A rental firm hires out grinding cells to foundries and fabrication shops. It needs a floor-standing, six-axis robot arm to carry a grinding, polishing or deburring tool. Each arm moves from customer to customer, is set up by people who hardly know it, gets driven into fixtures, and stands for months in abrasive dust and damp. No motor, gear or moving cable may lie open. A crash at the end of travel should cost a small renewable part, not a link. The arm must be liftable by crane, find its zero on site, and keep its position when the mains are off. The control cabinet is supplied separately.

It is a middle-priced machine, and 200 are wanted a year. The maker is a machinery builder with general machining, sheet metal, welding, assembly and painting. It buys castings, forgings, mouldings, gears, extrusions, rubber goods and electronics from outside.

| Need | Target or limit |
|---|---|
| Payload | 30 kg centred 50 mm from the tool face; 20 kg at 250 mm |
| Reach, base axis to wrist centre | 1400 mm |
| Speed | 130 °/s or more on every axis |
| Turn of the base | ±150° or more |
| Bend of the wrist | 250° or more in all |
| Repeatability | ±0.1 mm |
| Mass | 200 kg at most |
| Tool face | ISO 9409-1-100-6-M8 |
| Pedestal | 450 × 450 mm top; four M16 on a 320 mm square; two 10 mm dowels, 270 mm apart, 178 mm ahead of centre |
| Supply | three-phase 380 V, 4.5 kW |
| Surroundings | -20 to 80 °C |
| End stops, first three axes | stop the rated load at full speed, ISO 10218-1 |

## Design

**1. What the load asks of each joint**

I size for 30 kg at 60 mm from the tool face. Stretched level, that load lies 1.486 m from the shoulder: 30 × 9.81 × 1.486 = 437 N m. About the elbow it is 30 × 9.81 × 0.873 = 257 N m. The arm's own weight raises these to an estimated 894 and 387 N m. The 20 kg tool governs the wrist: 20 × 9.81 × 0.445 = 87 N m, or about 98 with the wrist's weight.

| Axis | Motor × ratio, N m | Usable rated / peak | Static need |
|---|---|---|---|
| J1 turn | 6.37 × 121 = 771 | 610 / 1840 | none on a level floor |
| J2 shoulder | 14.3 × 121 = 1730 | 1000 / 2500 | 894 |
| J3 elbow | 4.77 × 126 = 601 | 412 / 1029 | 387 |
| J4 roll | 2.39 × 80 = 191 | 130 / 395 | 98 |
| J5 bend | 2.39 × 81 = 194 | 130 / 395 | 98 |
| J6 tool | 1.27 × 120 = 152 | 87 / 217 | 49, with 20 kg 250 mm off axis |

At J2, J3 and J6 the reducers set the limit, not the motors.

**2. A plain serial arm, with the elbow drive at the elbow**

A parallel link would bring the elbow's motor and reducer, 11.9 kg, down to the shoulder. That saves 11.9 × 9.81 × 0.611 = 71 N m, 8% of J2's load, and adds pivots that stand in the dust. A balancer adds pivots too, and J2 holds the load without one. The shoulder stands 170 mm ahead of the base axis. One arm, 611 mm between axes, runs up the far side and leaves the near side to the motors.

**3. A hollow base joint, solid shoulder and elbow joints**

Thirteen cables must pass J1. A motor on its axis would push them outside, so it stands 87 mm behind. A 27-tooth pinion drives an 89-tooth wheel on a hollow cycloidal reducer: 89/27 × 36.75 = 121. The cables rise through a tube of 49 mm bore.

J2 and J3 have solid cycloidal reducers with the motor in line. These are short, and their own bearings carry the joint. The cables cross on the far side through cast ducts, still on the axis, so they twist and don't drag. J3 can't take J2's reducer: that is Ø208, and the elbow's barrel is Ø176.

**4. A wrist that folds between two cheeks**

The bend motor could lie across the fork. It is 157 mm long with its shaft, the gap is 156 mm, and the nose has to swing through that gap. So it lies lengthwise in the neck. Mitre gears turn a cross shaft, and a belt in the near cheek drives a strain-wave reducer. The belt's pull is 2.39 / 0.0207 = 115 N at rated torque. This leaves 300° of bend.

J4's motor sits above the forearm axis and drives a hollow strain-wave reducer by a 1:1 belt, so the wrist's cables pass through the middle. A 120 × 150 mm ball bearing helps that reducer with the bending moment. J6's motor and reducer lie in the wrist.

**5. Iron below the shoulder, aluminium above**

Base and turret don't load J2, so they are cast iron and ductile iron. Beyond the elbow J3 has 25 N m to spare, which 4.1 kg more at the wrist would use up. The cast links there are A356. The upper arm is a closed box, 150 wide and 72 thick, with 8 mm walls.

At 200 a year sand casting suits these hollow shapes. Dies would be spread over too few pieces, and weldments would need many parts and straightening. The castings get 1.1° of draft and 3 mm of stock on most machined faces.

**6. Stops that are meant to be renewed**

J2 meets polyurethane blocks of 35 × 50 × 80 mm, and J3 pairs of 25 × 30 × 36 mm, 2.5° past each end of travel. With an estimated 142 kg m², J2 arrives with ½ × 142 × 2.58² = 473 J. The heads of the blocks' shoulder screws are the last, steel stop.

On J1 a steel dog hangs from the turret and meets a pin in the base. The dog swings aside, so the range reaches 175° each way; held rigid, it would touch at 173°. A runaway bends the pin, which is drawn out through the dog's window.

**7. Cables that live inside**

Each twisting length is clamped at both ends at mid-travel. J1 and J4 are the worst: 175° over 500 mm and 150° over 430 mm are both about 350° a metre, and the cables bear 360°. The wrist's cables have plugs behind the elbow lid, so that the J4 belt can be changed. A lithium cell behind a small door keeps the encoders' counts, and is changed with the power on. The stop button must be pressed first: it cuts the drives' torque and leaves the encoders fed. The power socket's contacts lie behind the same plate, 56 mm from the door's window and within a finger's reach. So an acetal sleeve is pressed on the socket's shell, reaches 15 mm past them, and is filled with silicone.

**Making**

- Two iron and ten aluminium patterns, sand cast, milled and painted. Reducer and motor bores that share an axis are finished in one set-up.
- Neck, drum, tool flange, shafts, pulleys and the socket's sleeve: turned.
- J1 pinion and wheel: 16MnCr5, hobbed, case-hardened, ground in the bore.
- Bottom, motor and connector plates, flat lids and pulley washers: laser-cut steel. Gaskets and cable blocks: cut from nitrile sheet.
- Bought: servos with brakes and absolute encoders, reducers, mitre gears, belts, bearings, FKM seals, buffers, connectors.

**Assembly and service**

1. Fit the J1 reducer in the turret, set the turret on the base, and bolt it from below.
2. Add the cable tube, stop dog and J1 motor, then the J2 drive, its buffers and the upper arm.
3. Build the elbow with the J3 drive, J4 reducer and drum, and bolt it on.
4. Bolt fork and neck to the drum. Slide the wrist between the cheeks, then fit its carrier, trunnion, belt and idler.
5. Pull in and clamp the cables, fill the power socket's sleeve with silicone, fit the J4 motor, fill with grease, and close the covers.
6. Set the zeros: pins through paired holes for J1 to J3, a key in paired notches for J4 to J6.

Two M12 threads in the top of the elbow take eyebolts, to lift the arm.

**Check against the brief**

- Reach: met, 1401 mm. The links give 170 + 611 + 621 = 1402 mm, and J3 ends 4° short of straight, which takes off 1. An upper arm of 605 mm would miss by 5.
- 30 kg at 50 mm, 20 kg at 250 mm: to be tested. J3 has only 6% in hand at 30 kg and 60 mm, so heavy tools must sit close to the flange. Grinding force isn't in that sum: 25 / 0.873 = 29 N at full stretch uses up the rest, so the buyer must still name it.
- Speed: met. The slowest axes reach 148 °/s. Above 99 °/s J2's motor runs over its rated 2000 rpm, which suits moves, not steady running.
- Base turn: met, ±175°. Wrist bend: met, 300°, though near its ends a tool as wide as the flange would touch the forearm.
- Repeatability: to be tested.
- Mass: 180 kg planned, but the links add up to an estimated 190; to be tested on the scales.
- Tool face: met. The front 12 mm of the rim is turned to the standard's Ø125, h8. The back stays at Ø136 for J6's zero notch; a rim that wide all through would be 11 mm too big for tools that centre on it. The bolt circle, threads and pin hole fit. Pedestal: met; the foot is 394 × 390 mm, and the sockets end 219 mm from centre.
- Supply: to be tested. The motors' ratings add up to 8.4 kW, so 4.5 kW relies on their not all working fully at once. The power of a real grinding cycle must be summed first.
- -20 to 80 °C: to be tested. The encoders report winding temperature, and the drives cut the duty when hot. Catalogue servos and reducers are mostly rated for about 40 °C, so before release their makers must confirm torque, grease and encoders for the whole range, or other drives be chosen.
- End stops: to be tested. Warm rubber may not absorb a falling, loaded arm, and the screw heads would then mark their seats. That would harm a link, so it stays open. While a J2 block gives 39.5 mm, the weight adds up to 894 × 0.0395 / 0.108 = 327 J to the 473. What the blocks take at 80 °C, and the J1 pin, must be worked out; if too little, they must grow. J4 to J6 have no hard stops.
- Enclosure: met, with every motor, gear and moving cable inside a link, a cover or a reducer's case. The turret's skirt is a labyrinth with a drain, not a seal; wet work is to be tested.
- Renewable crash parts, zeroing on site, crane lifting and position kept without mains: provided, to be tested.
- 200 a year: the processes suit it. Price: not costed.
- Cable twist at J1 and J4 is about 3% under its limit, so the cables' life is to be tested. Their bends are drawn at a radius of 3.2 diameters, where even fixed cable commonly needs 4 or more: the cable maker must allow that, or the bends must widen.

design.py (build123d, millimetres) builds the pieces and their assembly, and ends with product, the parts list, where each made piece names the folder of its shop programs. Its other words: bodies: what moves as one, the first standing still; joins: how the copies of a body hold; joints: a tree, each at 0 in the pose drawn; stops: copies that meet at the end of a range; couples: gears, screws, belts and cables; followers: pushed along until they touch; cables: drawn only; order: each copy with the way it comes from, and how far; show: about six seconds of the product at work; stands: false if it is held, hung or bolted down; mounted: what a wall, door or bench holds; pushed: stays until it is moved on; yearly: how many are made in a year; spec: the ratings, loads, sizes and flows of such a product; drives: what moves each axis; tools: tool points with their payload; unit: two parts of one bought reducer or screw; tolerances: datums, sizes and fits that matter, by piece. Part 1 of 6:

FILE: design.py
"""Six-axis grinding robot: 1400 mm reach, 30 kg payload, all drives enclosed."""

import math
from functools import cache
from typing import NamedTuple

from build123d import *


# ------------------------------------------------------------------ axes and pose
SHOULDER_OFFSET, SHOULDER_HEIGHT = 170, 410
ARM_LENGTH, ELBOW_OFFSET, FOREARM_LENGTH, WRIST_LENGTH = 611, 115, 610, 195
LEAN, DROOP, BEND = 32.3, 5.8, 48  # upper arm back, forearm down, wrist down
J2_AT, J3_AT, J4_AT = (-SHOULDER_OFFSET, SHOULDER_HEIGHT), (0, ARM_LENGTH), (0, ELBOW_OFFSET)
J1_RANGE, J2_BACK, J2_FORWARD, J3_UP, J3_DOWN = 175, 70, 120, 75, 60
OVERRUN = 2.5  # degrees from the end of J1's, J2's and J3's range to their stops

# ------------------------------------------------------------------ shop standards
STOCK = 3  # machining allowance on castings
DRAFT_ANGLE = 1.1
DRAFT = math.tan(math.radians(DRAFT_ANGLE))
PLAY = 0.04  # off a spigot's diameter
CAST_PLAY = 0.12  # off a large spigot
PRESS, SHAFT_PRESS = 0.02, 0.01  # interference of a bearing's outer and inner ring
LEAD = 0.5  # lead-in chamfer
BLEND = 7  # radius where cast walls meet
GASKET, GASKET_FREE = 1, 1.2  # fitted and free thickness
THIN_SHEET, RING_SHEET, THICK_SHEET, PLATE, THICK_PLATE = 1.9, 2.28, 3.04, 6.35, 9.53
PITCH = {3: 0.5, 4: 0.7, 5: 0.8, 6: 1, 8: 1.25, 10: 1.5, 12: 1.75}
TAP_DRILL = {3: 2.5, 4: 3.3, 5: 4.2, 6: 5, 8: 6.8, 10: 8.5, 12: 10.2}
CLEARANCE = {3: 3.4, 4: 4.5, 5: 5.5, 6: 6.6, 8: 9, 10: 11, 12: 13.5}
COUNTERBORE = {3: 6.5, 4: 8, 5: 9.5, 6: 11, 8: 15, 10: 18, 12: 20}
CAP_HEAD = {3: (5.5, 2.5), 4: (7, 3), 5: (8.5, 4), 6: (10, 5), 8: (13, 6), 10: (16, 8), 12: (18, 10)}  # ISO 4762: head, key
BUTTON_HEAD = {3: (5.7, 1.65, 2), 4: (7.6, 2.2, 2.5), 5: (9.5, 2.75, 3)}  # ISO 7380: head, height, key
CARRIER_WASHER, EARTH_WASHER = (10.5, 20, 2), (8.4, 16, 1.6)  # ISO 7089 M10 and M8: bore, outside, thickness
DOWEL_D, DOWEL_LENGTH, DOWEL_SUNK = 6, 16, 10  # ISO 2338
DIAMOND_PLAY, DIAMOND = 0.06, (2.5, 3.7)  # a diamond pin's head: what it is under size, and the half diagonals of its relief
PORT_THREAD, PORT_PITCH, PORT_DRILL, PORT_DEPTH = 10, 1, 9, 14  # M10 x 1, for DIN 906 plugs and DIN 71412 nipples
ZERO_PIN, ZERO_NOTCH = 6, 8  # J1 to J3 are zeroed by a pin through two holes, J4 to J6 by a stepped key in two notches
LUG_THICK = 1  # crimp ring lugs
DRILL_POINT, JIG_POINT = 140, 118


# ------------------------------------------------------------------ sketches and features
# A level is a coordinate along an axis; a point is (y, z) across X, (x, z) across Y and (x, y) across Z.
def spot(axis, level, at=(0, 0)):
    return Vector(*at[:"XYZ".index(axis[-1])], level, *at["XYZ".index(axis[-1]):])


def sense(up):
    return -1 if up[0] == "-" else 1


def opposite(up):
    return "+-"[up[0] == "+"] + up[1]


def facing(up, level, at=(0, 0)):
    """The plane on a face that looks toward up."""
    return Plane(spot(up, level, at), x_dir=spot(up, 0, (1, 0)), z_dir=spot(up, sense(up)))


def across(axis, level):
    """The sketch plane across an axis."""
    return {"X": Plane.YZ.offset(level), "Y": Plane.XZ.offset(-level), "Z": Plane.XY.offset(level)}[axis[-1]]


def polar(radius, angle, at=(0, 0)):
    return at[0] + radius * math.cos(math.radians(angle)), at[1] + radius * math.sin(math.radians(angle))


def ring(circle, count, start=0, at=(0, 0)):
    return [polar(circle / 2, start + 360 * k / count, at) for k in range(count)]


def grid(xs, ys):
    return [(x, y) for x in xs for y in ys]


def turned_to(points, angle, at=(0, 0)):
    """Points or circles swung about the origin, and then moved."""
    return [(*polar(p[1], angle + 90, polar(p[0], angle, at)), *p[2:]) for p in points]


def wrap(circles):
    """The face inside the common tangents of circles (x, y, r), anticlockwise; a negative r is a hollow."""
    if len(circles) == 1:
        return Face(Wire.make_circle(circles[0][2], Plane((*circles[0][:2], 0))))
    pairs = list(zip(circles, circles[1:] + circles[:1]))
    normals = [math.degrees(math.atan2(b[1] - a[1], b[0] - a[0]) - math.acos((a[2] - b[2]) / math.dist(a[:2], b[:2]))) for a, b in pairs]
    outline = []
    for (a, b), before, after in zip(pairs, normals[-1:] + normals, normals):
        swing = (after - before) % 360 - 360 * (a[2] < 0)
        outline.append(Edge.make_three_point_arc(*(polar(a[2], before + swing * k, a) for k in (0, 0.5, 1))))
        outline.append(Edge.make_line(polar(a[2], after, a), polar(b[2], after, b)))
    return Face(Wire(outline))


def corners(points, inset=0):
    """The corner circles of a polygon (x, y, corner radius), anticlockwise, with its sides moved in."""
    circles = []
    for before, here, after in zip(points[-1:] + points, points, points[1:] + points[:1]):
        a, b = ((Vector(q[:2]) - Vector(p[:2])).normalized().rotate(Axis.Z, 90) for p, q in ((before, here), (here, after)))
        radius = max(here[2] - inset, 2) if a.cross(b).Z > 0 else -max(here[2] + inset, 2)
        centre = Vector(here[:2]) + (a + b) * ((inset + radius) / (1 + a.dot(b)))
        circles.append((centre.X, centre.Y, radius))
    return circles


def oblong(x0, x1, y0, y1, radius):
    return corners([(x0, y0, radius), (x1, y0, radius), (x1, y1, radius), (x0, y1, radius)])


def centred(half_x, half_y, radius):
    return oblong(-half_x, half_x, -half_y, half_y, radius)


def inset(circles, by):
    return [(x, y, r - by) for x, y, r in circles]


def tiers(axis, sections, ruled=True):
    """A loft through (level, circles)."""
    return Solid.make_loft([across(axis, level) * wrap(circles).outer_wire() for level, circles in sections], ruled)


def prism(axis, circles, start, end):
    return Solid.extrude(across(axis, start) * wrap(circles), spot(axis, end - start))


def drafted(axis, circles, *levels, parting=0):
    """An outline that narrows away from the parting, where it has its size."""
    return tiers(axis, [(level, inset(circles, abs(level - parting) * DRAFT)) for level in levels])


def rod(axis, d, start, end, at=(0, 0)):
    return Solid.make_cylinder(d / 2, abs(end - start), facing(axis[-1], min(start, end), at))


def block(x0, x1, y0, y1, z0, z1):
    return Solid.make_box(x1 - x0, y1 - y0, z1 - z0, Plane((x0, y0, z0)))


def broken(section):
    """The corners (diameter, level) of a turned section, with the chamfer that a third number asks for."""
    points = []
    for before, here, after in zip(section[-1:] + section, section, section[1:] + section[:1]):
        at = Vector(here[0] / 2, here[1])
        ends = [at + (Vector(p[0] / 2, p[1]) - at).normalized() * here[2] for p in (before, after)] if len(here) > 2 else [at]
        points += [(2 * p.X, p.Y) for p in ends]
    return points


def revolved(axis, section, at=(0, 0)):
    outline = Wire.make_polygon([spot(axis, level, (at[0] + d / 2, at[1])) for d, level in broken(section)])
    return Solid.revolve(Face(outline), 360, Axis(spot(axis, 0, at), spot(axis, 1)))


def at_level(shape, axis, level):
    """The edges that lie in one plane across an axis."""
    return [e for e in shape.edges() if all(abs((e @ t).dot(spot(axis, 1)) - level) < 1e-3 for t in (0, 0.4, 1))]


def eased(solid, axis, radius, *levels):
    """The solid with its edges at these levels rounded."""
    return solid.fillet(radius, [e for level in levels for e in at_level(solid, axis, level)])


def cut(*solids):
    add(list(solids), mode=Mode.SUBTRACT)


def blend(solid, radius):
    """Adds a solid, with a fillet where it meets the rest."""
    add(solid)
    fillet(edges(Select.NEW), radius)


def footed(solid, floor, radius, limit):
    """The foot of a solid with a fillet where it stands on a floor; the fillet runs out at the limit."""
    with BuildPart() as foot:
        add(floor)
        blend(solid, radius)
        add(limit, mode=Mode.INTERSECT)
    return foot.part


def crease(shape, above, *ys):
    """The edges that lie across Y at these levels, and wholly above a height."""
    return [e for y in ys for e in at_level(shape, "Y", y) if min((e @ t).Z for t in (0, 1)) > above]


def machine(features):
    for feature in features:
        cut(*feature.solids())


class Facing(NamedTuple):
    """The stock inside an outline is faced off down to a level."""
    name: str
    up: str
    level: float
    outline: list
    rim: bool = True  # metal stands only along the outline

    def solids(self):
        return [prism(self.up, inset(self.outline, -STOCK), self.level, self.level + sense(self.up) * (STOCK + 1))]


class Pocket(NamedTuple):
    name: str
    up: str
    level: float
    floor: float
    outlines: list

    def solids(self):
        return [prism(self.up, outline, self.floor, self.level) for outline in self.outlines]


class Bore(NamedTuple):
    """A round seat from a level down to its floor, opened from a cast or earlier hole."""
    name: str
    up: str
    level: float
    floor: float
    d: float
    rough: float = 0
    at: tuple = (0, 0)
    lead: float = 0

    def solids(self):
        way = sense(self.up)
        mouth = [(self.d, self.level - way * self.lead), (self.d + 2 * self.lead, self.level)] if self.lead else [(self.d, self.level)]
        return [revolved(self.up, [(0, self.floor), (self.d, self.floor), *mouth, (0, self.level)], self.at)]


class LineBore(Bore):
    """A through bore that is roughed from its mouth, and finished from behind in one set-up with the seat that it must be true to."""


class Groove(Bore):
    """A circlip's groove in a bore."""


class Rebate(Bore):
    """A step in the inner edge of a rim; what stands inside the rim is left."""

    def solids(self):
        return [revolved(self.up, [(self.rough - 2, self.floor), (self.d, self.floor), (self.d, self.level), (self.rough - 2, self.level)], self.at)]


class Spigot(NamedTuple):
    """A cast boss cut down to a diameter, from its end to a shoulder."""
    name: str
    up: str
    level: float
    floor: float
    d: float
    rough: float
    at: tuple = (0, 0)
    lead: float = 0

    def solids(self):
        mouth = [(self.d - 2 * self.lead, self.level), (self.d, self.level - sense(self.up) * self.lead)] if self.lead else [(self.d, self.level)]
        return [revolved(self.up, [*mouth, (self.d, self.floor), (self.rough + 2, self.floor), (self.rough + 2, self.level)], self.at)]


class Holes(NamedTuple):
    """Holes at points: drilled, reamed, tapped (d is the thread) or flat-bottomed."""
    name: str
    up: str
    level: float
    points: list
    d: float
    depth: float
    kind: str = "drill"
    over: float = 0  # metal that may stand above the level

    def pilot(self):
        """Diameter and full depth of the drilled hole."""
        return {"tap": lambda: (TAP_DRILL[self.d], self.depth + 2 * PITCH[self.d]),
                "ream": lambda: (self.d - 0.2, self.depth + 2)}.get(self.kind, lambda: (self.d, self.depth))()

    def solids(self):
        d, deep = self.pilot()
        point = 0 if self.kind == "flat" else d / 2 / math.tan(math.radians(DRILL_POINT / 2))
        section = [(0, self.over), (self.d, self.over), (self.d, -self.depth), *[(d, -self.depth), (d, -deep)] * (d != self.d), (0, -deep - point)]
        return [facing(self.up, self.level, p).location * revolved("Z", section) for p in self.points]

    def threads(self):
        return [{"male": False, "d": self.d, "pitch": PITCH[self.d], "from": tuple(spot(self.up, self.level, p)),
                 "to": tuple(spot(self.up, self.level - sense(self.up) * self.depth, p))} for p in self.points]


class Screws(NamedTuple):
    """A set of screws whose heads bear at a level, and which pass through grip before their thread starts."""
    name: str
    m: int
    length: float
    up: str
    level: float
    points: list
    grip: float
    standard: str = "ISO4762"

    def below(self, depth):
        return self.level - sense(self.up) * depth

    def moved(self, angle=0, at=(0, 0)):
        return self._replace(points=turned_to(self.points, angle, at))

    def clear(self, over=0):
        return Holes(self.name, self.up, self.level, self.points, CLEARANCE[self.m], self.grip + 0.5, over=over)

    def clear_from_behind(self, depth=None):
        return Holes(self.name, opposite(self.up), self.below(self.grip), self.points, CLEARANCE[self.m], depth or self.grip + 0.5, over=0.5)

    def sunk(self, depth):
        return Holes(self.name + " heads", self.up, self.below(-depth), self.points, COUNTERBORE[self.m], depth, "flat", 0.5)

    def tapped(self, through=0):
        depth = through + 2 * PITCH[self.m] if through else math.ceil(self.length - self.grip + 1.5 * PITCH[self.m])
        return Holes(self.name, self.up, self.below(self.grip), self.points, self.m, depth, "tap")

    def copies(self, *frames):
        screw = make_screw(self.standard, self.m, self.length)
        return [frame * facing(self.up, self.level, p).location * screw for frame in frames for p in self.points]


class Dowels(NamedTuple):
    """Pins that stand in a face which looks toward up."""
    name: str
    up: str
    level: float
    points: list

    def moved(self, angle=0, at=(0, 0)):
        return self._replace(points=turned_to(self.points, angle, at))

    def seat(self):
        return Holes(self.name, self.up, self.level, self.points, DOWEL_D, DOWEL_SUNK, "ream")

    def mate(self, depth=DOWEL_LENGTH - DOWEL_SUNK + 1):
        return Holes(self.name, opposite(self.up), self.level, self.points, DOWEL_D, depth, "ream")

    def places(self, *frames):
        return [frame * facing(self.up, self.level - sense(self.up) * DOWEL_SUNK, p).location for frame in frames for p in self.points]


class Buffer(NamedTuple):
    """A polyurethane block. It stands on z = 0, its width lies along x, and it slides on a shoulder screw in each of its holes."""
    width: float
    depth: float
    length: float
    shoulder: float
    holes: tuple

    def stop(self, angle, way, radius, lean, parting, side=0):
        """Its seat, where a face that runs a side's breadth ahead of the line at this angle just touches its inner edge."""
        edge = radius - self.width / 2 + BUFFER_CHAMFER
        return Stop(angle - way * lean, way, self.length + side - edge * math.tan(math.radians(lean)), parting)

    def screws(self, seats):
        return [seat * Pos(0, y, 0) for seat in seats for y in self.holes]


class Stop(NamedTuple):
    """A drafted face that lies an offset behind the line at an angle about Y, and looks anticlockwise (way 1) or clockwise."""
    angle: float
    way: int
    offset: float
    parting: float

    def corner(self, radius, behind=0):
        return turned_to([(radius, -self.way * (self.offset + behind))], self.angle)[0]

    def seat(self, radius, y):
        lean = math.copysign(DRAFT_ANGLE, y - self.parting)
        return (Rot(0, -self.angle, 0) * Pos(radius, y, -self.way * (self.offset + abs(y - self.parting) * DRAFT))
                * Rot(self.way * (90 - lean) - 90, 0, 0))


def zero_notch(up, level, depth, floor, angle, at=(0, 0)):
    """A slot in a rim, open outward from the radius of its floor."""
    half = ZERO_NOTCH / 2
    return Pocket("Zero notch", up, level, level - sense(up) * depth, [turned_to([(floor + half, 0, half), (floor + 12, 0, half)], angle, at)])


WORLD = Location()
SHOULDER = Pos(spot("Y", 0, J2_AT))
ARM = SHOULDER * Rot(0, LEAN, 0)
ARM_END = ARM * Pos(0, 0, ARM_LENGTH)
ELBOW = Pos(ARM_END.position) * Rot(0, -DROOP, 0)
FOREARM = ELBOW * Pos(-FOREARM_LENGTH, 0, ELBOW_OFFSET)
WRIST = FOREARM * Rot(0, -BEND, 0)

# ------------------------------------------------------------------ bought drives
class Servo(NamedTuple):
    watts: int
    torque: float  # rated, N m; three times that at peak
    brake: float
    grams: int
    side: float
    pilot: float
    circle: float
    screw: int
    flange: float
    length: float
    shaft: float
    reach: float
    rotor: float
    cap: float  # encoder cap: diameter and length
    cap_length: float
    plug: int  # thread of the power socket, or 0 for leads that leave the rear through glands
    rpm: tuple = (3000, 5000)  # rated and highest
    seal: float = 0  # outside diameter of its oil seal, where the shaft stands in grease

    def oil_seal(self):
        return self.shaft + 6, self.seal, 7


J1_SERVO = Servo(2000, 6.37, 8, 6600, 100, 95, 115, 8, 12, 198, 19, 45, 54, 80, 28, 23, seal=35)
J2_SERVO = Servo(3000, 14.3, 22, 12600, 130, 110, 145, 8, 12, 200, 24, 55, 76, 108, 28, 23, (2000, 3000), seal=42)
J3_SERVO = Servo(1500, 4.77, 8, 5600, 100, 95, 115, 8, 12, 183, 19, 45, 54, 80, 28, 23, seal=35)
WRIST_SERVO = Servo(750, 2.39, 3.8, 3100, 80, 70, 90, 5, 8, 122, 19, 35, 42, 54, 22, 12)
J5_SERVO = WRIST_SERVO._replace(plug=0, seal=35)
J6_SERVO = Servo(400, 1.27, 1.6, 1400, 60, 50, 70, 4, 7, 123, 14, 30, 32, 46, 22, 0, seal=30)
PILOT_HEIGHT = 3
KEYS = {14: (5, 2, 2.3), 19: (6, 2.5, 2.8), 24: (8, 3, 3.3)}  # DIN 6885 by shaft: width, key above the shaft, keyway in the hub


class Reducer(NamedTuple):
    """Levels run from the input side to the output face; diameters from the outside in."""
    axis: str
    rear: float
    seat: float
    flange: float
    front: float
    face: float
    outside: float
    pilot: float
    body: float
    output: float
    bore: float  # through the output face
    cup: float  # the room for the input, and its floor
    cup_floor: float
    wall: float = 0  # at the rear, and its hole
    hole: float = 0

    def ahead(self, level, by):
        return level + math.copysign(1, self.face - self.rear) * by


J1_REDUCER = Reducer("Z", 135, 110, 84, 72, 62, 250, 210, 210, 199, 60, 70, 112)  # hollow cycloidal, size 100C
J2_REDUCER = Reducer("Y", -18, 6, 28, 44, 56, 208, 179, 179, 140, 30, 38, 53)  # cycloidal, size 100N
J3_REDUCER = Reducer("Y", 30, 52, 72, 85, 96, 159, 131, 131, 118, 24, 32, 92)  # cycloidal, size 42N
J4_REDUCER = Reducer("X", -126, -130, -152, -158, -184, 142, 100, 120, 110, 45, 80, -152, 8, 45)  # hollow strain wave, size 32
J5_REDUCER = Reducer("Y", -34, -34, -56, -60, -76, 142, 142, 120, 110, 68, 80, -58, 4)  # strain wave, size 32
J6_REDUCER = Reducer("X", -128, -147, -157, -168, -174, 107, 85, 82, 63, 0, 52, -152, 4, 56)  # strain wave, size 25
RATIOS = {"J1": 36.75, "J2": 121, "J3": 126, "J4": 80, "J5": 80, "J6": 120}
J1_BEARING, J4_BEARING, J5_BEARING, SHAFT_BEARING = (65, 85, 10), (120, 150, 16), (45, 68, 12), (30, 47, 9)  # 6813, 6824, 6909, 6906
INPUT_BEARING, WAVE_SPRING, CIRCLIP = (25, 42, 9), (40, 46.5, 2), (59, 71, 2.5)  # 6905; as fitted; DIN 472 68 x 2.5 in its groove
IDLER_CIRCLIP, IDLER_GROOVE, IDLER_LAND = (28.6, 35.6, 1.5), 1.6, 2.6  # DIN 471 30 x 1.5 as fitted, its groove's width and land
CIRCLIP_GAP, IDLER_CIRCLIP_GAP = 18, 5
TUBE_SEAL, DRUM_SEAL, TRUNNION_SEAL, WRIST_SEAL = (55, 72, 8), (120, 150, 12), (45, 68, 7), (110, 142, 12)  # DIN 3760
# The heads of the buffers' screws lie deep in the blocks, and are their steel backstops. Both are renewed after a hit
J2_BUFFER, J3_BUFFER = Buffer(35, 50, 80, 35, (-12.5, 12.5)), Buffer(25, 30, 36, 16, (0,))
BUFFER_SHANK, BUFFER_HEAD, BUFFER_THREAD, BUFFER_STUD = 8, (13, 5.5, 4), 6, 11  # ISO 7379; head, height, key
BUFFER_CHAMFER, BUFFER_PLAY, BUFFER_NIP = 2, 0.5, 0.5
MITRE_MODULE, MITRE_TEETH, MITRE_WIDTH, MITRE_HUB, MITRE_BACK = 2, 20, 9, 34, 45  # its back lies that far from the cones' apex
# Each mitre gear seats on a pack of DIN 988 shims, 0.2 to 1.8 thick, that is chosen for 0.1 to 0.2 of backlash and an even mark on the teeth
MITRE_SHIM = (12, 18, 1)
SEAL_TRACK = (50, TUBE_SEAL[0], 20)  # a hardened ring on each duct's spout, set in retaining compound

# ------------------------------------------------------------------ base
FOOT_LENGTH, FOOT_WIDTH, FOOT_HEIGHT, FOOT_CORNER = 394, 390, 18, 45
FOOT_RELIEF, FOOT_RELIEF_HEIGHT = 130, 4
ANCHORS, ANCHOR_D = grid((-160, 160), (-160, 160)), 18  # for M16
FOOT_PINS, FOOT_PIN_D = grid((-178,), (-135, 135)), 10
DRUM_D, DRUM_TOP, DRUM_WALL = 346, 121, 7
BOX_END, BOX_WIDTH, BOX_TOP = 208, 190, 112
DECK_UNDER, DECK_TOP, DECK_PAD = 46, 56, 66
WELL_KNEE = 93  # below it the drum's wall thickens faster toward the deck
HUMP = [(108, 48, 4), (190, 48, 4), (190, BOX_TOP, 4), (132, BOX_TOP, 5), (131, 69, 12)]  # the box's reach into the drum
BOX_ROOM = [(100, FOOT_HEIGHT, 4), (184, FOOT_HEIGHT, 4), (184, 105, 4), (139, 105, 4), (138, 65, 16), (100, 30, 4)]
PANEL_SEAT, PANEL, PANEL_WINDOW = 194, oblong(-85, 85, 19, 105, 10), oblong(-78, 78, 33, 92, 12)
BOTTOM_D, BOTTOM_SEAT = 364, 7
BOX_BOSS_AT, BOX_BOSS_D, BOX_BOSS_TOP = (183, 0), 22, 120
LIP_D, LIP_TOP, LIP_GAP = 338, 127, 1  # a lip that stands up inside the turret's skirt
DRAIN_ANGLE, DRAIN_D = 110, 8
J1_ZERO_AT, J1_ZERO_R = (0, 184), 8
# The J1 stop: a dog that hangs in the turret's deck meets a tough pin in a buffer bush, and swings aside until it bears on its window.
# A runaway bends the pin. With the dog and its cap off, the pin is seen, drawn and renewed through that window
STOP_R, STOP_D, STOP_FLOOR, STOP_TOP, STOP_NOSE_D, STOP_TAPER = 148, 22, 18, 155, 16, (100, 128)
# The kerb lies under the heads of the J1 case screws, so that it can close thickly round the pin's socket
STOP_AT, STOP_BUSH_D, STOP_BOSS_D, KERB, KERB_TOP = (0, -STOP_R), 30, 56, oblong(-45, 45, -170, -118, 8), 70
DOG_AT, DOG_BAR, DOG_TIP, DOG_PIVOT, DOG_TOP, DOG_PIN = (0, STOP_R), (20, 16), 131, 213, 223, (10, 35)
DOG_SILL, DOG_PAD, DOG_WINDOW, STOP_CAP = 170, 202, (19, 14), (84, 35, 30)  # the window's half sizes; the cap's length, width and height
J1_OUTLET_ANGLE, J1_OUTLET_R, J1_OUTLET_HEIGHT, GREASE_WAY = 120, 90, 36, 6  # spent grease leaves under the reducer
EARTH_BAR_X, EARTH_BAR, EARTH_BAR_PITCH = 54, (12, 70, 8), 58  # under the deck: width, length, height
TUBE_BORE, TUBE_FLANGE, TUBE_TOP = 49, 84, 197

# ------------------------------------------------------------------ harness and its clamps
HARNESS_PITCH, THICK_CABLE, THIN_CABLE = 9.5, 8.5, 6.5
DUCT_HARNESS, ARM_HARNESS = 220, 137.5  # y of the bundle's middle
HARNESS_SLOTS, SLOT_SIZES = grid(*[(0, -HARNESS_PITCH, HARNESS_PITCH)] * 2), [THICK_CABLE, *[THIN_CABLE] * 8]
J1_SLOTS, J2_SLOTS = (grid((x,), (HARNESS_PITCH / 2, -HARNESS_PITCH / 2)) for x in (18, -18))  # power, then encoder
# At each end of the J1 loop four screws squeeze a rubber disc between two plates, so that it grips both the cables and its bore
GROMMET_THICK, GROMMET_SQUEEZE, CLAMP_D, CLAMP_COLLAR, CLAMP_FRONT, CLAMP_NUT_THICK, CLAMP_SEAT = 8, 0.8, TUBE_BORE - 0.5, (53, 2), 3, 8, 51
CLAMP_NUT = CLAMP_FRONT + GROMMET_THICK - GROMMET_SQUEEZE  # levels count from the collar's seat
# In each duct, and halfway up the arm, a screwed lid squeezes a rubber block in a groove that is milled across a cast dam
BLOCK_THICK, BLOCK_HALF, BLOCK_BELOW, BLOCK_GRIP, BLOCK_SQUEEZE, DAM_HALF, DAM_STEP = 12, 21, 17, 0.5, 1.5, 12, 3
BLOCK_GROOVE = centred(BLOCK_HALF, BLOCK_THICK / 2 + 2, 5)  # the block's corners wedge in its rounds
CLIP_D, CLIP_BAND, CLIP_WIDTH, CLIP_REACH = 12, 1.5, 12, 14  # a lined P-clip that pinches two thin cables by 1 mm
CLIP_AT = CLIP_D / 2 + CLIP_BAND + 0.2  # its axis above the seat

# ------------------------------------------------------------------ turret, hood and shoulder cover
SKIRT_EDGE, SKIRT_TOP, TURRET_WALL = 123, 197, 7
TURRET_DECK_UNDER, RING_D, GEAR_ROOM_D = 187, 258, 238
BODY_HALF, BODY_TOP, BODY_REAR, BODY_FRONT, BODY_CORNER = 86, 300, 171, 162, 25
BODY_OPENING = (-30, 14)  # front edge and width of the rim under the hood
POST_X, POST_REACH = (-33, -7), 150
SKIRT_LUG_REACH, SKIRT_LUG_WIDTH, SKIRT_LUG_TOP = 192, 15, 146
ACCESSORY_HOLES = grid((53, 103), (264, 279))
GREASE_PORTS, GREASE_HEIGHT = (-35, 190), 169  # angles round the skirt
SHELF_AT, SHELF_D, SHELF_UNDER, SHELF_SEAT = (-2, -48), 60, 284, 297  # holds the clamp at the end of the J1 cable loop
GREASE_VENTS = grid(SHELF_AT[:1], (-58, 58))  # in the deck; a key reaches the near one through the shelf
# The saddle cradles the J2 reducer and ties it to the body as a closed box; beyond its step, its ends are the J2 buffers' seats
SADDLE_BORE, SADDLE_NEAR, SADDLE_STEP, SADDLE_WALL, SADDLE_REAR, SADDLE_UNDER = 213, -42, 30, 9, 124, -142
SADDLE_HEEL = (SADDLE_REAR, SADDLE_UNDER, 5)
SADDLE = [(-51, -76, 2), (-75, -99, 2), (-61, -113, 20), (8, SADDLE_UNDER, 10), SADDLE_HEEL, (SADDLE_REAR, -6, 2), (91, -9, 2)]
SEAT_R, SEAT_TOE, SEAT_UNDER = 128, (30, -172, 10), 312  # a gusset backs the front seat, and solid iron the rear one
J2_BUFFER_R, J2_BUFFER_Y, J2_BUFFER_LEAN = 108, 63, 11  # the lug is square to the buffer halfway through its stroke
LOBE_WEB_TOP, LOBE_WEB_HOLE, LOBE_WEB_HOLE_AT = 323, 36, (-108, 290)  # the near wall runs on across the cable lobe
J2_ZERO_R, J2_ZERO_EAR, J2_ZERO_LEAN = 115, 43, 33  # the holes line up with the arm that far back
J2_ZERO_FACE = 101  # the ear passes over the duct's foot
BARREL_R, BARREL_END, PEAR_LOBE = 101, -135, (52, -100, 49)
PEAR = [(0, 0, BARREL_R), (-38, -150, -50), PEAR_LOBE]
SHOULDER_COVER_END, SHOULDER_CHAMFER, COVER_WALL = -268, 24, 4.5
SHOULDER_SCREW_ANGLES, SHOULDER_SCREW_R, FLUTE = (0, 68, 180, 248), 91, 14
SHOULDER_BOSS_D = 18  # inside the cover, round each screw
HOOD_FRONT, HOOD_TOP, HOOD_CHAMFER = -63, 462, (24, 28)
HOOD_RIDGE = [(176, 345, 10), (153, 388, 30), (127, 403, 40), (-31, HOOD_TOP, 20), (-100, HOOD_TOP, 5)]
HOOD_STEP, HOOD_SADDLE, HOOD_LUG = -42, (-46, 444), 34  # the front steps back round the saddle (y, z) and the lug (y)
GEAR_MODULE, PINION_TEETH, WHEEL_TEETH = 1.5, 27, 89
J1_MOTOR_AT, J1_MOTOR_FACE = (GEAR_MODULE * (PINION_TEETH + WHEEL_TEETH) / 2, 0), 196
WHEEL_UNDER, WHEEL_WIDTH, WHEEL_WEB, WHEEL_BORE = 152, 16, 10, 78
PINION_UNDER, PINION_WIDTH, PINION_HUB = 150, 20, 32
J1_BEARING_FACE = 172
J1_SOCKET_ANGLE = 40  # its encoder cap is turned, so that the plugs clear the cable loop
J2_MOTOR_FACE, J2_SOCKET_ANGLE = -42, -80  # its sockets look into the cover's lobe
J2_INLET_Y, J2_INLET_ANGLE, J3_INLET_ANGLE = -28, 215, -50  # grease goes in on the motor side

# ------------------------------------------------------------------ upper arm and cable ducts
ARM_HALF, ARM_NEAR, ARM_WALL = 75, 94, 8
ARM_FAR = 168
ARM_FOOT_R, ARM_HEAD_R = 88, 82
HUB_D, HUB_FACE, HUB_FLOOR = 172, 52, 74
HEAD_D, HEAD_FACE, HEAD_FLOOR = 156, 90, 112
LUG = [(-22, 80, 3), (22, 80, 3), (31, 121, 4), (-31, 121, 4)]
LUG_WINDOW, LUG_WINDOW_DEPTH = oblong(-19, 19, 99, 113, 5), 28
LUG_FACE, LUG_RELIEF_R = 39, 92  # the lug reaches out over the reducer, to cover the buffers
ARM_PAD_HOLES, ARM_PAD_R = grid((-16, 16), (ARM_LENGTH - 93,)), 14
J2_OUTLET, J3_OUTLET = (180, 32, 64), (110, 27, 106)  # spent grease leaves through the hubs: angle, radius and y
# Two ears on the arm's head, rear and front, each carry a J3 buffer on either side of the parting
EAR_ROOT, EAR_R, EAR_TIPS, EAR_HEELS = 82.5, 111, (10, 16), ((70, -47), (-70, -70))
J3_BUFFER_R, J3_BUFFER_PITCH, J3_BUFFER_LEANS = 97, 32, (12, 0)
J3_ZERO_R, J3_ZERO_EAR, J3_ZERO_DROP = 126, 210, 40  # the holes line up with the forearm that far down
CAP_BORE, CAP_D, CAP_THICK, CAP_SPIGOT = 134, 158, 6, 8
ARM_CLAMP_AT, ARM_CLAMP_WINDOW, ARM_CLAMP_LID = (0, 300), centred(22, 33, 10), centred(37, 41, 12)  # in the far face
DUCT_SPAN, DUCT_FOOT, DUCT_UNDER, DUCT_TOP, DUCT_R, DUCT_BORE, SPOUT_END = 142, 86, 191, 238, 31, 44, 160
DUCT_FOOT_OUTLINE = oblong(DUCT_SPAN - 31, DUCT_SPAN + 31, -48, 48, 24)
SHOULDER_DUCT_ANGLE, ELBOW_DUCT_ANGLE = -66, 100

# ------------------------------------------------------------------ elbow
ELBOW_HALF, ELBOW_FRONT, ELBOW_REAR, ELBOW_TOP, ELBOW_WALL, ELBOW_CHAMFER = 81, -181, 21, 251, 6, (24, 28)
ELBOW_CHIN = (ELBOW_FRONT, 27), (-30, -58)  # the ends of the sloping underside
NOSE_D, NOSE_FACE = 160, -206
BOSS_R, BOSS_NEAR, BOSS_FAR = 88, -84, 88
TOP_BARS, TOP_BAR_R, TOP_BAR_FACE, TOP_BAR_HOLES = (-115, -41), 15, 257, (-30, 30)
TOP_BAR_DEPTH, TOP_BAR_BOSS_D, TOP_BAR_BOSS_UNDER = 9, 20, 241  # a boss under the roof keeps each of their open threads blind
FRONT_BOSS_D, FRONT_BOSS_FACE = 44, -197
EYEBOLTS, EYEBOLT_THREAD, EYEBOLT_DEPTH = grid(TOP_BARS[:1], (-50, 50)), 12, 21  # DIN 580, to lift it with the arm 17 degrees back
STRIKER_ANGLE, STRIKER_HALF, STRIKER_R, STRIKER_BAR = 109.5, 15, 95, (20, 80)  # a steel block that meets the J3 buffers
# Its boss flares into the barrel, and runs on past the reducer's seat; there it slopes in to clear the couplings
STRIKER_PITCH, STRIKER_BOSS_R, STRIKER_FLARE = 26, 13, [(76, 40, 6), (76, -40, 6)]
STRIKER_BOSS_ROWS = [(BOSS_FAR, 0), (56, 0), (38, 16)]  # y, and how far it is moved in there
SIDE_PAD_HOLES, SIDE_PAD_R = grid((-115, -85), (148,)), 13
LID_UNDER, LID_END, LID_WALL, LID_CHAMFER, LID_WINDOW = 120, 46, 4, (16, 13), oblong(-63, 63, 132, 243, 20)
LOBE_ANGLE, LOBE = 142, [(20, 0, 56), (143, 0, 41)]
LOBE_TOP, LOBE_CHAMFER, LOBE_CABLE_AT = -165, 14, (114, -8)
ELBOW_COVER_R, ELBOW_COVER_CREST, ELBOW_COVER_END, ELBOW_COVER_END_R = 97, -262, -286, 73
NOTCH_ANGLES, NOTCH_R, NOTCH_WIDTH, SCALLOP_DEPTH = (-80, 100, 190), 79, 20, 7  # angles from the lobe
SCALLOP_ANGLES = (-50, -110, -140, 40, 70, 130, 160)
J3_MOTOR_FACE, BULKHEAD = -12, 10
J4_SPAN, J4_MOTOR_FACE, J4_BELT_FACE = 85, -82, -116  # belt 370-5M-15
J4_MOTOR_AT = (0, ELBOW_OFFSET + J4_SPAN)
J4_PLATE_SEAT = J4_MOTOR_FACE - PLATE
J4_TEETH, J5_TEETH, BELT_PITCH, BELT_WIDTH, BELT_BACK, PITCH_LINE = 40, 26, 5, 15, 1.7, 0.57  # HTD 5M
GROOVE_D, GROOVE_DEPTH, GROOVE_TIP, PULLEY_WIDTH, PULLEY_FLANGE, PULLEY_RELIEF = 3.175, 2.1, 0.45, 17, 1.5, 1.3
J4_INPUT_END, J4_INPUT_BORE, J4_INPUT_WEB = -104, 36, 5
J4_PLATE_HALF, J4_PLATE_TRAVEL = (57, 40), 3
# The wrist's cables part at four couplings in an angle bracket, so that the J4 belt can be changed; its two clips hold the J4 loop
BRACKET_ANGLE, BRACKET_CORNER, BRACKET_SPAN = (40, 80, 5), (2, 34), (92, 140)  # legs and wall; x and y; z
COUPLING_XS, COUPLING_ZS, COUPLING_THREAD, COUPLING_PITCH = (-12, -29), (131, 114), 12, 1  # J5 and J6; power and encoder

# ------------------------------------------------------------------ forearm and wrist
CHEEK = [(0, 0, 75), (170, 0, 75)]
CHEEK_INSIDE, CHEEK_FACE, CHEEK_FLOOR, CHEEK_RIM = 78, 98, 86, 13
SIDE_COVER_RIM, SIDE_COVER_FACE, SIDE_COVER_STEP = 9, 129, 12.5  # its cored pocket stands 3.5 or more off the J5 belt drive
SIDE_SCREW_POINTS = [(-68, 0), (238, 0), *grid((24, 146), (-68, 68))]
ROOT_FRONT, ROOT_FACE, ROOT_BORE, FORK_WALL = 210, 289, 105, 6
ROOT_ROWS = [(ROOT_FRONT, 90, 64, 22), (227, 90, 64, 23), (243, 87, 64, 26), (260, 78, 65, 33), (277, 69, 65, 41),
             (ROOT_FACE + STOCK, 66, 65, 45)]  # x, half width, half height, corner
CROSS_AT, CROTCH_R = (202.5, 0), 31  # belt 540-5M-15
J5_MOTOR_FACE, DIAPHRAGM, GEAR_ROOM_R, GEAR_ROOM_FAR = 258, 14, 25, 26  # the mitre gears run in a closed room, packed with grease
CHANNEL_R, CHANNEL_HALF = 64.5, 27  # the driver's way to the roll drum's screws, along the top and bottom of the root
# Each J5 shaft runs in two bearings. A wave spring holds the cross shaft's pair against their retainer, the way that the mitre gear thrusts.
# The wave generator thrusts both ways: the input shaft's near bearing is nipped by its retainer, and the far one floats
SHAFT_BEARING_FACE, INPUT_BEARING_END, CROSS_BEARING_END, RETAINER_NIP = -92, -63, -47, 0.15
CROSS_SEAT_FLOOR, INPUT_SEAT_FLOOR = CROSS_BEARING_END + WAVE_SPRING[2], SHAFT_BEARING_FACE + SHAFT_BEARING[2]
CARRIER_D, CARRIER_FACE, J5_SHAFT, SHAFT_COLLAR, BEARING_SHOULDER = 112, -95, 14, 34, 44
IDLER_AT, IDLER_FACE, IDLER_THROW, IDLER_COLLAR, IDLER_HEX, IDLER_HEX_HEIGHT = (101, 23), -94, 5, 2.5, 24, 4
CLIP_XS, WRIST_CLIP_X, WRIST_BOSS_END = (85, 176), 37, 42.5  # two clips on the far cheek, and one on the wrist's bearing boss
# A bridge on a ring in the neck's end carries the two clips that hold the J4 loop in the forearm
NECK_RING_BORE, NECK_RING_FACE, BRIDGE_LEG, BRIDGE_BAR, BRIDGE_HALVES = 84, 369, 392, (397, 412), (30, 41, 50)
J5_CLIP_AT, J6_CLIP_AT, J6_CLIP_ANGLE, J6_PASS = (407, -7), (394, 25), 135, 44.5  # J6's cables slant out to pass the J5 motor
J5_ZERO_ANGLE, J5_ZERO_FLOOR, J6_ZERO_FLOOR = 100, 72, 65
TRUNNION_BORE, TRUNNION_PILOT, TRUNNION_FLANGE, TRUNNION_FACE = 34, 48, 80, 92
NECK_D, NECK_BORE, NECK_FLANGE_D, NECK_FLANGE, NECK_END = 106, 99, 128, 297, 345
ROLL_D, ROLL_FACE, ROLL_END, ROLL_BORE, ROLL_FLOOR = 149, 361, 403, 110, 416
LINER_D, LINER_BORE, LINER_COLLAR, LINER_END = 33, 28, 52, 516
WRIST_R, WRIST_HALF, WRIST_NEAR, WRIST_WALL = 77, 74, -75, 7
WRIST_NOSE = [(136, 0), (136, -88), (142, -108), (147, J6_REDUCER.seat - STOCK)]  # diameter, level
WRIST_PLUG_AT, WRIST_PLUG_FACE = (-100, 0), -75
NOSE_RING_D, NOSE_RING_FACE = 124, -170
J6_MOTOR_FACE = -112
FLANGE_D, FLANGE_THICK = 136, 24
FLANGE_RIM, FLANGE_STEP = 125, 12 - WRIST_LENGTH  # the front of the rim, h8; behind the step it stays wide for J6's zero notch
FLANGE_CIRCLE, FLANGE_RECESS, FLANGE_RECESS_DEPTH, FLANGE_PIN = 100, 63, 7, 8  # ISO 9409-1-100-6-M8


# ------------------------------------------------------------------ screws
# All screws go in with medium thread lock, which also seals those in through holes; it isn't drawn
# Motor flanges, reducer faces, duct feet, the neck's two joints and the trunnion are bedded in liquid gasket; it isn't drawn
def motor_screws(name, servo, up, face, length, at=(0, 0), turn=0):
    return Screws(name, servo.screw, length, up, face + sense(up) * servo.flange, ring(servo.circle, 4, 45 + turn, at), servo.flange)


BOTTOM_SCREWS = Screws("Bottom plate screw", 5, 12, "-Z", BOTTOM_SEAT - GASKET - THIN_SHEET, ring(348, 6, 30), GASKET + THIN_SHEET, "ISO7380")
PANEL_SCREWS = Screws("Connector plate screw", 5, 12, "+X", PANEL_SEAT + GASKET + THICK_SHEET, grid((-77, 77), (29, 95)), GASKET + THICK_SHEET,
                      "ISO7380")
J1_CARRIER_SCREWS = Screws("J1 carrier screw", 12, 35, "-Z", DECK_UNDER + 1, ring(160, 9, 20), J1_REDUCER.face - DECK_UNDER - 1)
J1_CASE_SCREWS = Screws("J1 case screw", 10, 40, "-Z", J1_REDUCER.flange, ring(233, 14), J1_REDUCER.seat - J1_REDUCER.flange)
EARTH_BAR_SCREWS = Screws("Earth bar screw", 5, 16, "-Z", DECK_UNDER + 1 - EARTH_BAR[2],
                          grid((EARTH_BAR_X,), (-EARTH_BAR_PITCH / 2, EARTH_BAR_PITCH / 2)), EARTH_BAR[2])
FOOT_EARTH_SCREW = Screws("Foot earth screw", 8, 12, "+Z", FOOT_HEIGHT - 1 + 2 * EARTH_WASHER[2], [(174, 124)], 2 * EARTH_WASHER[2])
PLATE_EARTH_SCREW = Screws("Plate earth screw", 5, 6, "-X", PANEL_SEAT + GASKET - LUG_THICK, [(-6, 38.5)], LUG_THICK)
STOP_CAP_SCREWS = Screws("Stop cap screw", 10, 45, "+Z", DOG_PAD + STOP_CAP[2], grid((-31, 31), (STOP_R,)), STOP_CAP[2])
CLAMP_SCREWS = Screws("Tube clamp screw", 4, 20, "-Z", -CLAMP_COLLAR[1], grid((-6, 6), (-18.5, 18.5)), CLAMP_COLLAR[1] + CLAMP_NUT)
TUBE_SCREWS = Screws("Cable tube screw", 5, 12, "-Z", DECK_UNDER - 4, ring(73, 4, 45), 5)
WHEEL_SCREWS = Screws("J1 wheel screw", 5, 16, "+Z", WHEEL_UNDER + WHEEL_WEB, ring(92, 8), WHEEL_WEB)
PINION_SCREW = Screws("J1 pinion screw, thread lock", 6, 16, "-Z", PINION_UNDER - THICK_SHEET, [J1_MOTOR_AT], THICK_SHEET + 1)

J1_MOTOR_SCREWS = motor_screws("J1 motor screw", J1_SERVO, "+Z", J1_MOTOR_FACE, 25, J1_MOTOR_AT)
HOOD_SCREWS = Screws("Hood screw", 6, 20, "+Z", BODY_TOP + 10, [*grid((55,), (-78, 78)), *ring(326, 1, 20), *ring(326, 1, -20), (-26, 78)], 10)
J2_CASE_SCREWS = Screws("J2 case screw", 8, 35, "+Y", J2_REDUCER.flange, ring(194, 16, 11.25), J2_REDUCER.flange - J2_REDUCER.seat)
HUB_HEADS, HEAD_HEADS = HUB_FLOOR + CARRIER_WASHER[2], HEAD_FLOOR + CARRIER_WASHER[2]
J2_CARRIER_SCREWS = Screws("J2 carrier screw", 10, 35, "+Y", HUB_HEADS, ring(112, 12, 15), HUB_HEADS - J2_REDUCER.face)
ARM_EARTH_R, ARM_EARTH_ANGLE = 18, 310  # in the arm's head, beyond its clamp; the lug points between two J3 carrier screws
ARM_EARTH_SCREW = Screws("Arm earth screw", 5, 8, "+Y", HEAD_FLOOR + LUG_THICK, [polar(ARM_EARTH_R, ARM_EARTH_ANGLE)], LUG_THICK)
J2_MOTOR_SCREWS = motor_screws("J2 motor screw", J2_SERVO, "-Y", J2_MOTOR_FACE, 25, turn=J2_SOCKET_ANGLE)
SHOULDER_SCREWS = Screws("Shoulder cover screw", 6, 70, "-Y", BARREL_END - 60, [polar(SHOULDER_SCREW_R, a) for a in SHOULDER_SCREW_ANGLES], 60)
CAP_SCREWS = Screws("Arm cap screw", 5, 16, "+Y", ARM_FAR + CAP_THICK, ring(146, 6), CAP_THICK)
DUCT_SCREWS = Screws("Duct screw", 6, 20, "+Y", DUCT_FOOT + 10, grid((DUCT_SPAN - 9, DUCT_SPAN + 9), (-39, 39)), 10)
DUCT_LID_SCREWS = Screws("Duct lid screw, thread lock", 4, 12, "+Y", DUCT_TOP + GASKET + THIN_SHEET,
                         [(-26.5, 0), (DUCT_SPAN + 26.5, 0), *grid((30, DUCT_SPAN / 2, DUCT_SPAN - 30), (-26.5, 26.5))], GASKET + THIN_SHEET,
                         "ISO7380")
ARM_CLAMP_SCREWS = Screws("Arm clamp screw, thread lock", 5, 12, "+Y", ARM_FAR + GASKET + THICK_SHEET, grid((-29, 29), (-22, 22)),
                          GASKET + THICK_SHEET, "ISO7380")
J3_CASE_SCREWS = Screws("J3 case screw", 6, 30, "+Y", J3_REDUCER.flange, ring(145, 16, 11.25), J3_REDUCER.flange - J3_REDUCER.seat)
J3_CARRIER_SCREWS = Screws("J3 carrier screw", 10, 30, "+Y", HEAD_HEADS, ring(92, 9, 10), HEAD_HEADS - J3_REDUCER.face)
J3_MOTOR_SCREWS = motor_screws("J3 motor screw", J3_SERVO, "-Y", J3_MOTOR_FACE, 25, turn=LOBE_ANGLE)
ELBOW_COVER_SCREWS = Screws("Elbow cover screw", 6, 150, "-Y", BOSS_NEAR - 140, [polar(NOTCH_R, a) for a in NOTCH_ANGLES], 140)
LOBE_SCREW = Screws("Elbow lobe screw", 6, 70, "-Y", BOSS_NEAR - 60, [(116, 34)], 60)
LID_SCREWS = Screws("Elbow lid screw", 5, 20, "+X", ELBOW_REAR + 9, grid((-72, 72), (130, 208)), 9)
STRIKER_SCREWS = Screws("Striker screw", 12, 100, "+Y", BOSS_FAR + STRIKER_BAR[1], grid((STRIKER_R,), (-STRIKER_PITCH / 2, STRIKER_PITCH / 2)),
                        STRIKER_BAR[1])
BRACKET_SCREWS = Screws("Bracket screw", 5, 20, "+X", ELBOW_REAR - 6, grid((-34, 12), (101,)), ELBOW_REAR - 6 - BRACKET_CORNER[0])
BRACKET_FACE = BRACKET_CORNER[0] - BRACKET_ANGLE[2]
BRACKET_CLIP_SCREW = Screws("Bracket clip screw", 5, 12, "-X", BRACKET_FACE - 4 * CLIP_BAND, [(-23, sum(COUPLING_ZS) / 2)], 4 * CLIP_BAND)
J4_CASE_SCREWS = Screws("J4 case screw", 5, 30, "-X", J4_REDUCER.flange, ring(132, 12, 15), J4_REDUCER.seat - J4_REDUCER.flange)
J4_OUTPUT_SCREWS = Screws("J4 output screw", 5, 20, "-X", ROLL_FLOOR - FOREARM_LENGTH, ring(100, 16), J4_REDUCER.face + FOREARM_LENGTH - ROLL_FLOOR)
J4_MOTOR_SCREWS = motor_screws("J4 motor screw", WRIST_SERVO, "+X", J4_MOTOR_FACE, 14)
J4_PLATE_SCREWS = Screws("J4 plate screw", 5, 16, "+X", J4_MOTOR_FACE, grid((-48, 48), (-24, 12)), PLATE)
J4_PLATE_TOP = J4_MOTOR_AT[1] + J4_PLATE_HALF[1]
JACK_SCREWS = Screws("J4 belt jack screw", 4, 16, "+Z", ELBOW_TOP - 1.5, grid((J4_MOTOR_FACE - PLATE / 2,), (-24, 24)),
                     ELBOW_TOP - 1.5 - J4_PLATE_TOP, "ISO7380")
J4_PULLEY_SCREWS = Screws("J4 pulley screw", 3, 12, "+X", J4_INPUT_END + J4_INPUT_WEB, ring(40.5, 6), J4_INPUT_WEB)
NECK_SCREWS = Screws("Neck screw", 5, 20, "+X", NECK_FLANGE + RING_SHEET, ring(119, 12, 15), NECK_FLANGE + RING_SHEET - ROOT_FACE)
ROLL_SCREWS = Screws("Roll drum screw", 5, 20, "-X", NECK_END + 5.5, [polar(69, side + 9 * k) for side in (90, 270) for k in range(-2, 3)],
                     ROLL_FACE - NECK_END - 5.5)
J5_MOTOR_SCREWS = motor_screws("J5 motor screw", J5_SERVO, "+X", J5_MOTOR_FACE, 20)
J5_FIXED_SCREWS = Screws("J5 carrier screw", 5, 25, "-Y", CARRIER_FACE + 5, ring(100, 12, 15), J5_REDUCER.face - CARRIER_FACE - 5)
J5_CASE_SCREWS = Screws("J5 flange screw", 6, 30, "-Y", J5_REDUCER.flange, ring(131, 12, 195)[1:-1], J5_REDUCER.seat - J5_REDUCER.flange)
RETAINER_SCREWS = Screws("Retainer screw", 4, 10, "-Y", SHAFT_BEARING_FACE - THIN_SHEET, ring(59, 2, 90), THIN_SHEET, "ISO7380")
IDLER_GRIP = IDLER_COLLAR + 2 * SHAFT_BEARING[2] - 0.5
IDLER_SCREW = Screws("Idler screw", 6, 30, "-Y", IDLER_FACE - IDLER_GRIP, [(IDLER_THROW, 0)], IDLER_GRIP)
MITRE_SEAT, MITRE_TOE = J5_MOTOR_FACE - J5_SERVO.reach - CROSS_AT[0], 14  # from the apex: the shaft's end, and the face under the screw
MITRE_FLOOR = MITRE_SEAT - MITRE_SHIM[2]
MITRE_SCREW = Screws("Mitre gear screw", 6, 20, "+Z", -MITRE_TOE, [(0, 0)], MITRE_SEAT - MITRE_TOE)
CLIP_SCREWS = Screws("Cable clip screw", 5, 10, "+Y", CHEEK_FACE + 2 * CLIP_BAND, grid(CLIP_XS, (CLIP_REACH,)), 2 * CLIP_BAND)
WRIST_CLIP_SCREW = Screws("Wrist clip screw", 5, 10, "-Y", WRIST_BOSS_END - 2 * CLIP_BAND, [(WRIST_CLIP_X, -CLIP_REACH)], 2 * CLIP_BAND)
BRIDGE_SCREWS = Screws("Bridge screw", 4, 30, "+X", BRIDGE_LEG, grid((-45, 45), (-CLIP_AT - THICK_PLATE / 2,)), BRIDGE_LEG - NECK_RING_FACE)
BRIDGE_CLIP_SCREWS = Screws("Bridge clip screw", 5, 10, "+Z", 2 * CLIP_BAND - CLIP_AT,
                            [polar(CLIP_REACH, -90, J5_CLIP_AT), polar(CLIP_REACH, J6_CLIP_ANGLE - 90, J6_CLIP_AT)], 2 * CLIP_BAND)
TRUNNION_SCREWS = Screws("Trunnion screw", 5, 16, "+Y", TRUNNION_FACE, ring(64, 4, 45), TRUNNION_FACE - CHEEK_FLOOR)
SIDE_SCREWS = Screws("Side cover screw", 5, 16, "-Y", -CHEEK_FACE - 5, SIDE_SCREW_POINTS, 5)
J6_CASE_SCREWS = Screws("J6 case screw", 5, 30, "-X", NOSE_RING_FACE + 5.5, ring(96, 8, 22.5), J6_REDUCER.seat - NOSE_RING_FACE - 5.5)
ADAPTER_SCREWS = Screws("J6 adapter screw", 4, 25, "+X", J6_MOTOR_FACE, ring(74, 4), J6_MOTOR_FACE - J6_REDUCER.rear)
J6_MOTOR_SCREWS = motor_screws("J6 motor screw", J6_SERVO, "+X", J6_MOTOR_FACE, 16)
J2_GEAR_SCREW = Screws("J2 gear screw", 8, 50, "+Z", J2_SERVO.reach + 31, [(0, 0)], 31)
J3_GEAR_SCREW = Screws("J3 gear screw", 6, 60, "+Z", J3_SERVO.reach + 47, [(0, 0)], 47)
J6_GEAR_SCREW = Screws("J6 wave generator screw, thread lock", 5, 16, "+Z", J6_SERVO.reach + 4, [(0, 0)], 4)
FLANGE_HEADS = FLANGE_RECESS_DEPTH + 8 - WRIST_LENGTH  # the heads lie under the floor of the tool's recess
FLANGE_SCREWS = Screws("Tool flange screw", 8, 16, "-X", FLANGE_HEADS, ring(42, 8), J6_REDUCER.face - FLANGE_HEADS)

# Dowels
J1_DOWEL = Dowels("J1 dowel", "+Z", J1_REDUCER.face, [polar(90, 240)])
DUCT_DOWELS = Dowels("Duct dowels", "+Y", DUCT_FOOT, [(DUCT_SPAN - 22, 30), (DUCT_SPAN + 22, -30)])
NECK_DOWEL, DRUM_DOWEL = Dowels("Neck dowel", "+X", ROOT_FACE, [polar(58.5, 30)]), Dowels("Drum dowel", "-X", ROLL_FACE, [(65, 0)])


# ------------------------------------------------------------------ castings: outside, cored room, machining
def casting(outside, room, cuts):
    with BuildPart() as part:
        add(outside)
        cut(room)
        machine(cuts)
    return part.part


FOOT = oblong(-FOOT_LENGTH / 2, FOOT_LENGTH / 2, -FOOT_WIDTH / 2, FOOT_WIDTH / 2, FOOT_CORNER)
BOX = oblong(120, BOX_END + 1, -BOX_WIDTH / 2 - 1, BOX_WIDTH / 2 + 1, 8)
DRUM_ROOM_D = DRUM_D - 2 * DRUM_WALL


@cache
def base_outside():
    top = LIP_TOP + STOCK
    with BuildPart() as well:
        add(revolved("Z", [(0, DECK_TOP), (DRUM_ROOM_D - 3.6, DECK_TOP), (DRUM_ROOM_D - 1.5, WELL_KNEE), (DRUM_ROOM_D, top + 1), (0, top + 1)]))
        fillet(at_level(well.part, "Z", DECK_TOP), 6)
        cut(tiers("Y", [(y, corners(HUMP)) for y in (-110, 110)]))
        cut(drafted("Z", [(0, 0, J1_REDUCER.output / 2 + 8)], DECK_UNDER, DECK_PAD, parting=DECK_UNDER))
        cut(eased(drafted("Z", KERB, DECK_UNDER, KERB_TOP, parting=DECK_UNDER), "Z", 3, KERB_TOP))
    with BuildPart() as tower:
        add(drafted("Z", [(0, 0, DRUM_D / 2 + DRUM_TOP * DRAFT)], -STOCK, top))
        blend(eased(drafted("Z", BOX, -STOCK, BOX_TOP), "Z", 5, BOX_TOP), BLEND + 1)
    with BuildPart() as body:
        add(eased(drafted("Z", FOOT, -STOCK, FOOT_HEIGHT, parting=-STOCK), "Z", 4, FOOT_HEIGHT))
        add(tower.part)
        add(footed(tower.part, rod("Z", 2 * FOOT_LENGTH, -STOCK, FOOT_HEIGHT), BLEND,
                   tiers("Z", [(FOOT_HEIGHT - 1, inset(FOOT, 4)), (FOOT_HEIGHT + 10, inset(FOOT, 14))])))
        add(eased(drafted("Z", [(DRUM_D / 2 - 2, 0, BOX_BOSS_D / 2), (*BOX_BOSS_AT, BOX_BOSS_D / 2)], BOX_TOP - 6, BOX_BOSS_TOP, parting=BOX_TOP - 6),
                  "Z", 2, BOX_BOSS_TOP))
        add(drafted("Z", inset([(0, DRUM_D / 2, J1_ZERO_R), (*J1_ZERO_AT, J1_ZERO_R)], -DRUM_TOP * DRAFT), 1, DRUM_TOP - 1))
        cut(well.part)
    return body.part


@cache
def base_room():
    with BuildPart() as room:
        add(eased(rod("Z", DRUM_ROOM_D, -STOCK - 1, DECK_UNDER - 1), "Z", 6, DECK_UNDER - 1))
        half = BOX_WIDTH / 2 - DRUM_WALL - 2
        add(eased(prism("Y", corners(BOX_ROOM), -half, half), "Y", 3, -half, half))
        add(prism("X", PANEL_WINDOW, PANEL_SEAT - 20, BOX_END + 3))
        cut(rod("Z", STOP_BOSS_D, STOP_FLOOR - 8, DECK_UNDER + 1, STOP_AT))
        for angle in (60, 120, 180, 240, 300):  # ribs under the deck
            start, half = (J1_OUTLET_R, 9) if angle == J1_OUTLET_ANGLE else (102, 4)
            cut(prism("Z", turned_to([(start, 0, half), (175, 0, half)], angle), FOOT_HEIGHT + 6, DECK_UNDER + 1))
    return room.part


BASE_CUTS = [
    Facing("Foot", "-Z", 0, oblong(-FOOT_LENGTH / 2, BOX_END + 1, -FOOT_WIDTH / 2, FOOT_WIDTH / 2, 10), False),
    Pocket("Relief", "-Z", 0, FOOT_RELIEF_HEIGHT, [oblong(-FOOT_RELIEF / 2, FOOT_RELIEF / 2, y - 30, y + 30, 10) for y in (-180, 180)]),
    Bore("Bottom plate rebate", "-Z", 0, BOTTOM_SEAT, BOTTOM_D, DRUM_ROOM_D),
    Bore("Tube flange seat", "-Z", DECK_UNDER - 1, DECK_UNDER + 1, TUBE_FLANGE + 2),
    Holes("Anchor holes", "-Z", 0, ANCHORS, ANCHOR_D, FOOT_HEIGHT + 1),
    Holes("Pin holes", "-Z", 0, FOOT_PINS, FOOT_PIN_D, FOOT_HEIGHT + 2, "ream"),
    Pocket("Earth bar seat", "-Z", DECK_UNDER - 1.5, DECK_UNDER + 1, [oblong(EARTH_BAR_X - 8, EARTH_BAR_X + 8, -38, 38, 6)]),
    J1_CARRIER_SCREWS.sunk(2), J1_CARRIER_SCREWS.clear(), TUBE_SCREWS.tapped(), EARTH_BAR_SCREWS.tapped()._replace(depth=9), BOTTOM_SCREWS.tapped(),
    Facing("Lip", "+Z", LIP_TOP, [(0, 0, DRUM_D / 2 - 1)]),
    Spigot("Drum rim", "+Z", LIP_TOP, DRUM_TOP, LIP_D, DRUM_D),
    Bore("Reducer seat", "+Z", DECK_PAD, J1_REDUCER.face, J1_REDUCER.output, lead=LEAD),
    Bore("Tube hole", "+Z", J1_REDUCER.face, DECK_UNDER, J1_REDUCER.bore + 1.5),
    Bore("Stop socket", "+Z", KERB_TOP, STOP_FLOOR, STOP_BUSH_D, 0, STOP_AT, LEAD), J1_DOWEL.seat(),
    Holes("Grease way", "+Z", J1_REDUCER.face, [polar(J1_OUTLET_R, J1_OUTLET_ANGLE)], GREASE_WAY, J1_REDUCER.face - J1_OUTLET_HEIGHT),
    Holes("Zero hole", "+Z", DRUM_TOP - 1, [J1_ZERO_AT], ZERO_PIN, 12, "ream"),
    # A second earth wire, of 10 mm2, is screwed to bare metal on the foot, between two washers
    Holes("Earth seat", "+Z", FOOT_HEIGHT, FOOT_EARTH_SCREW.points, 18, 1, "flat", 0.5), FOOT_EARTH_SCREW.tapped(),
    Pocket("Connector plate recess", "+X", BOX_END + 2, PANEL_SEAT, [PANEL]), PANEL_SCREWS.tapped(10),
]


class Side(NamedTuple):
    """A hole that is drilled in a jig along its place's -z, and may be tapped or countersunk."""
    place: Location
    d: float
    length: float
    thread: float = 0
    depth: float = 0
    pitch: float = 0
    sink: float = 0

    def solids(self):
        point = self.d / 2 / math.tan(math.radians(JIG_POINT / 2))
        plain = [(self.sink, 2), (self.sink, 0), (self.d, (self.d - self.sink) / 2)] if self.sink else [(self.d, 2)]
        mouth = [(self.thread, 2), (self.thread, -self.depth), (self.d, -self.depth)] if self.thread else plain
        return [self.place * revolved("Z", [(0, 2), *mouth, (self.d, -self.length), (0, -self.length - point)])]
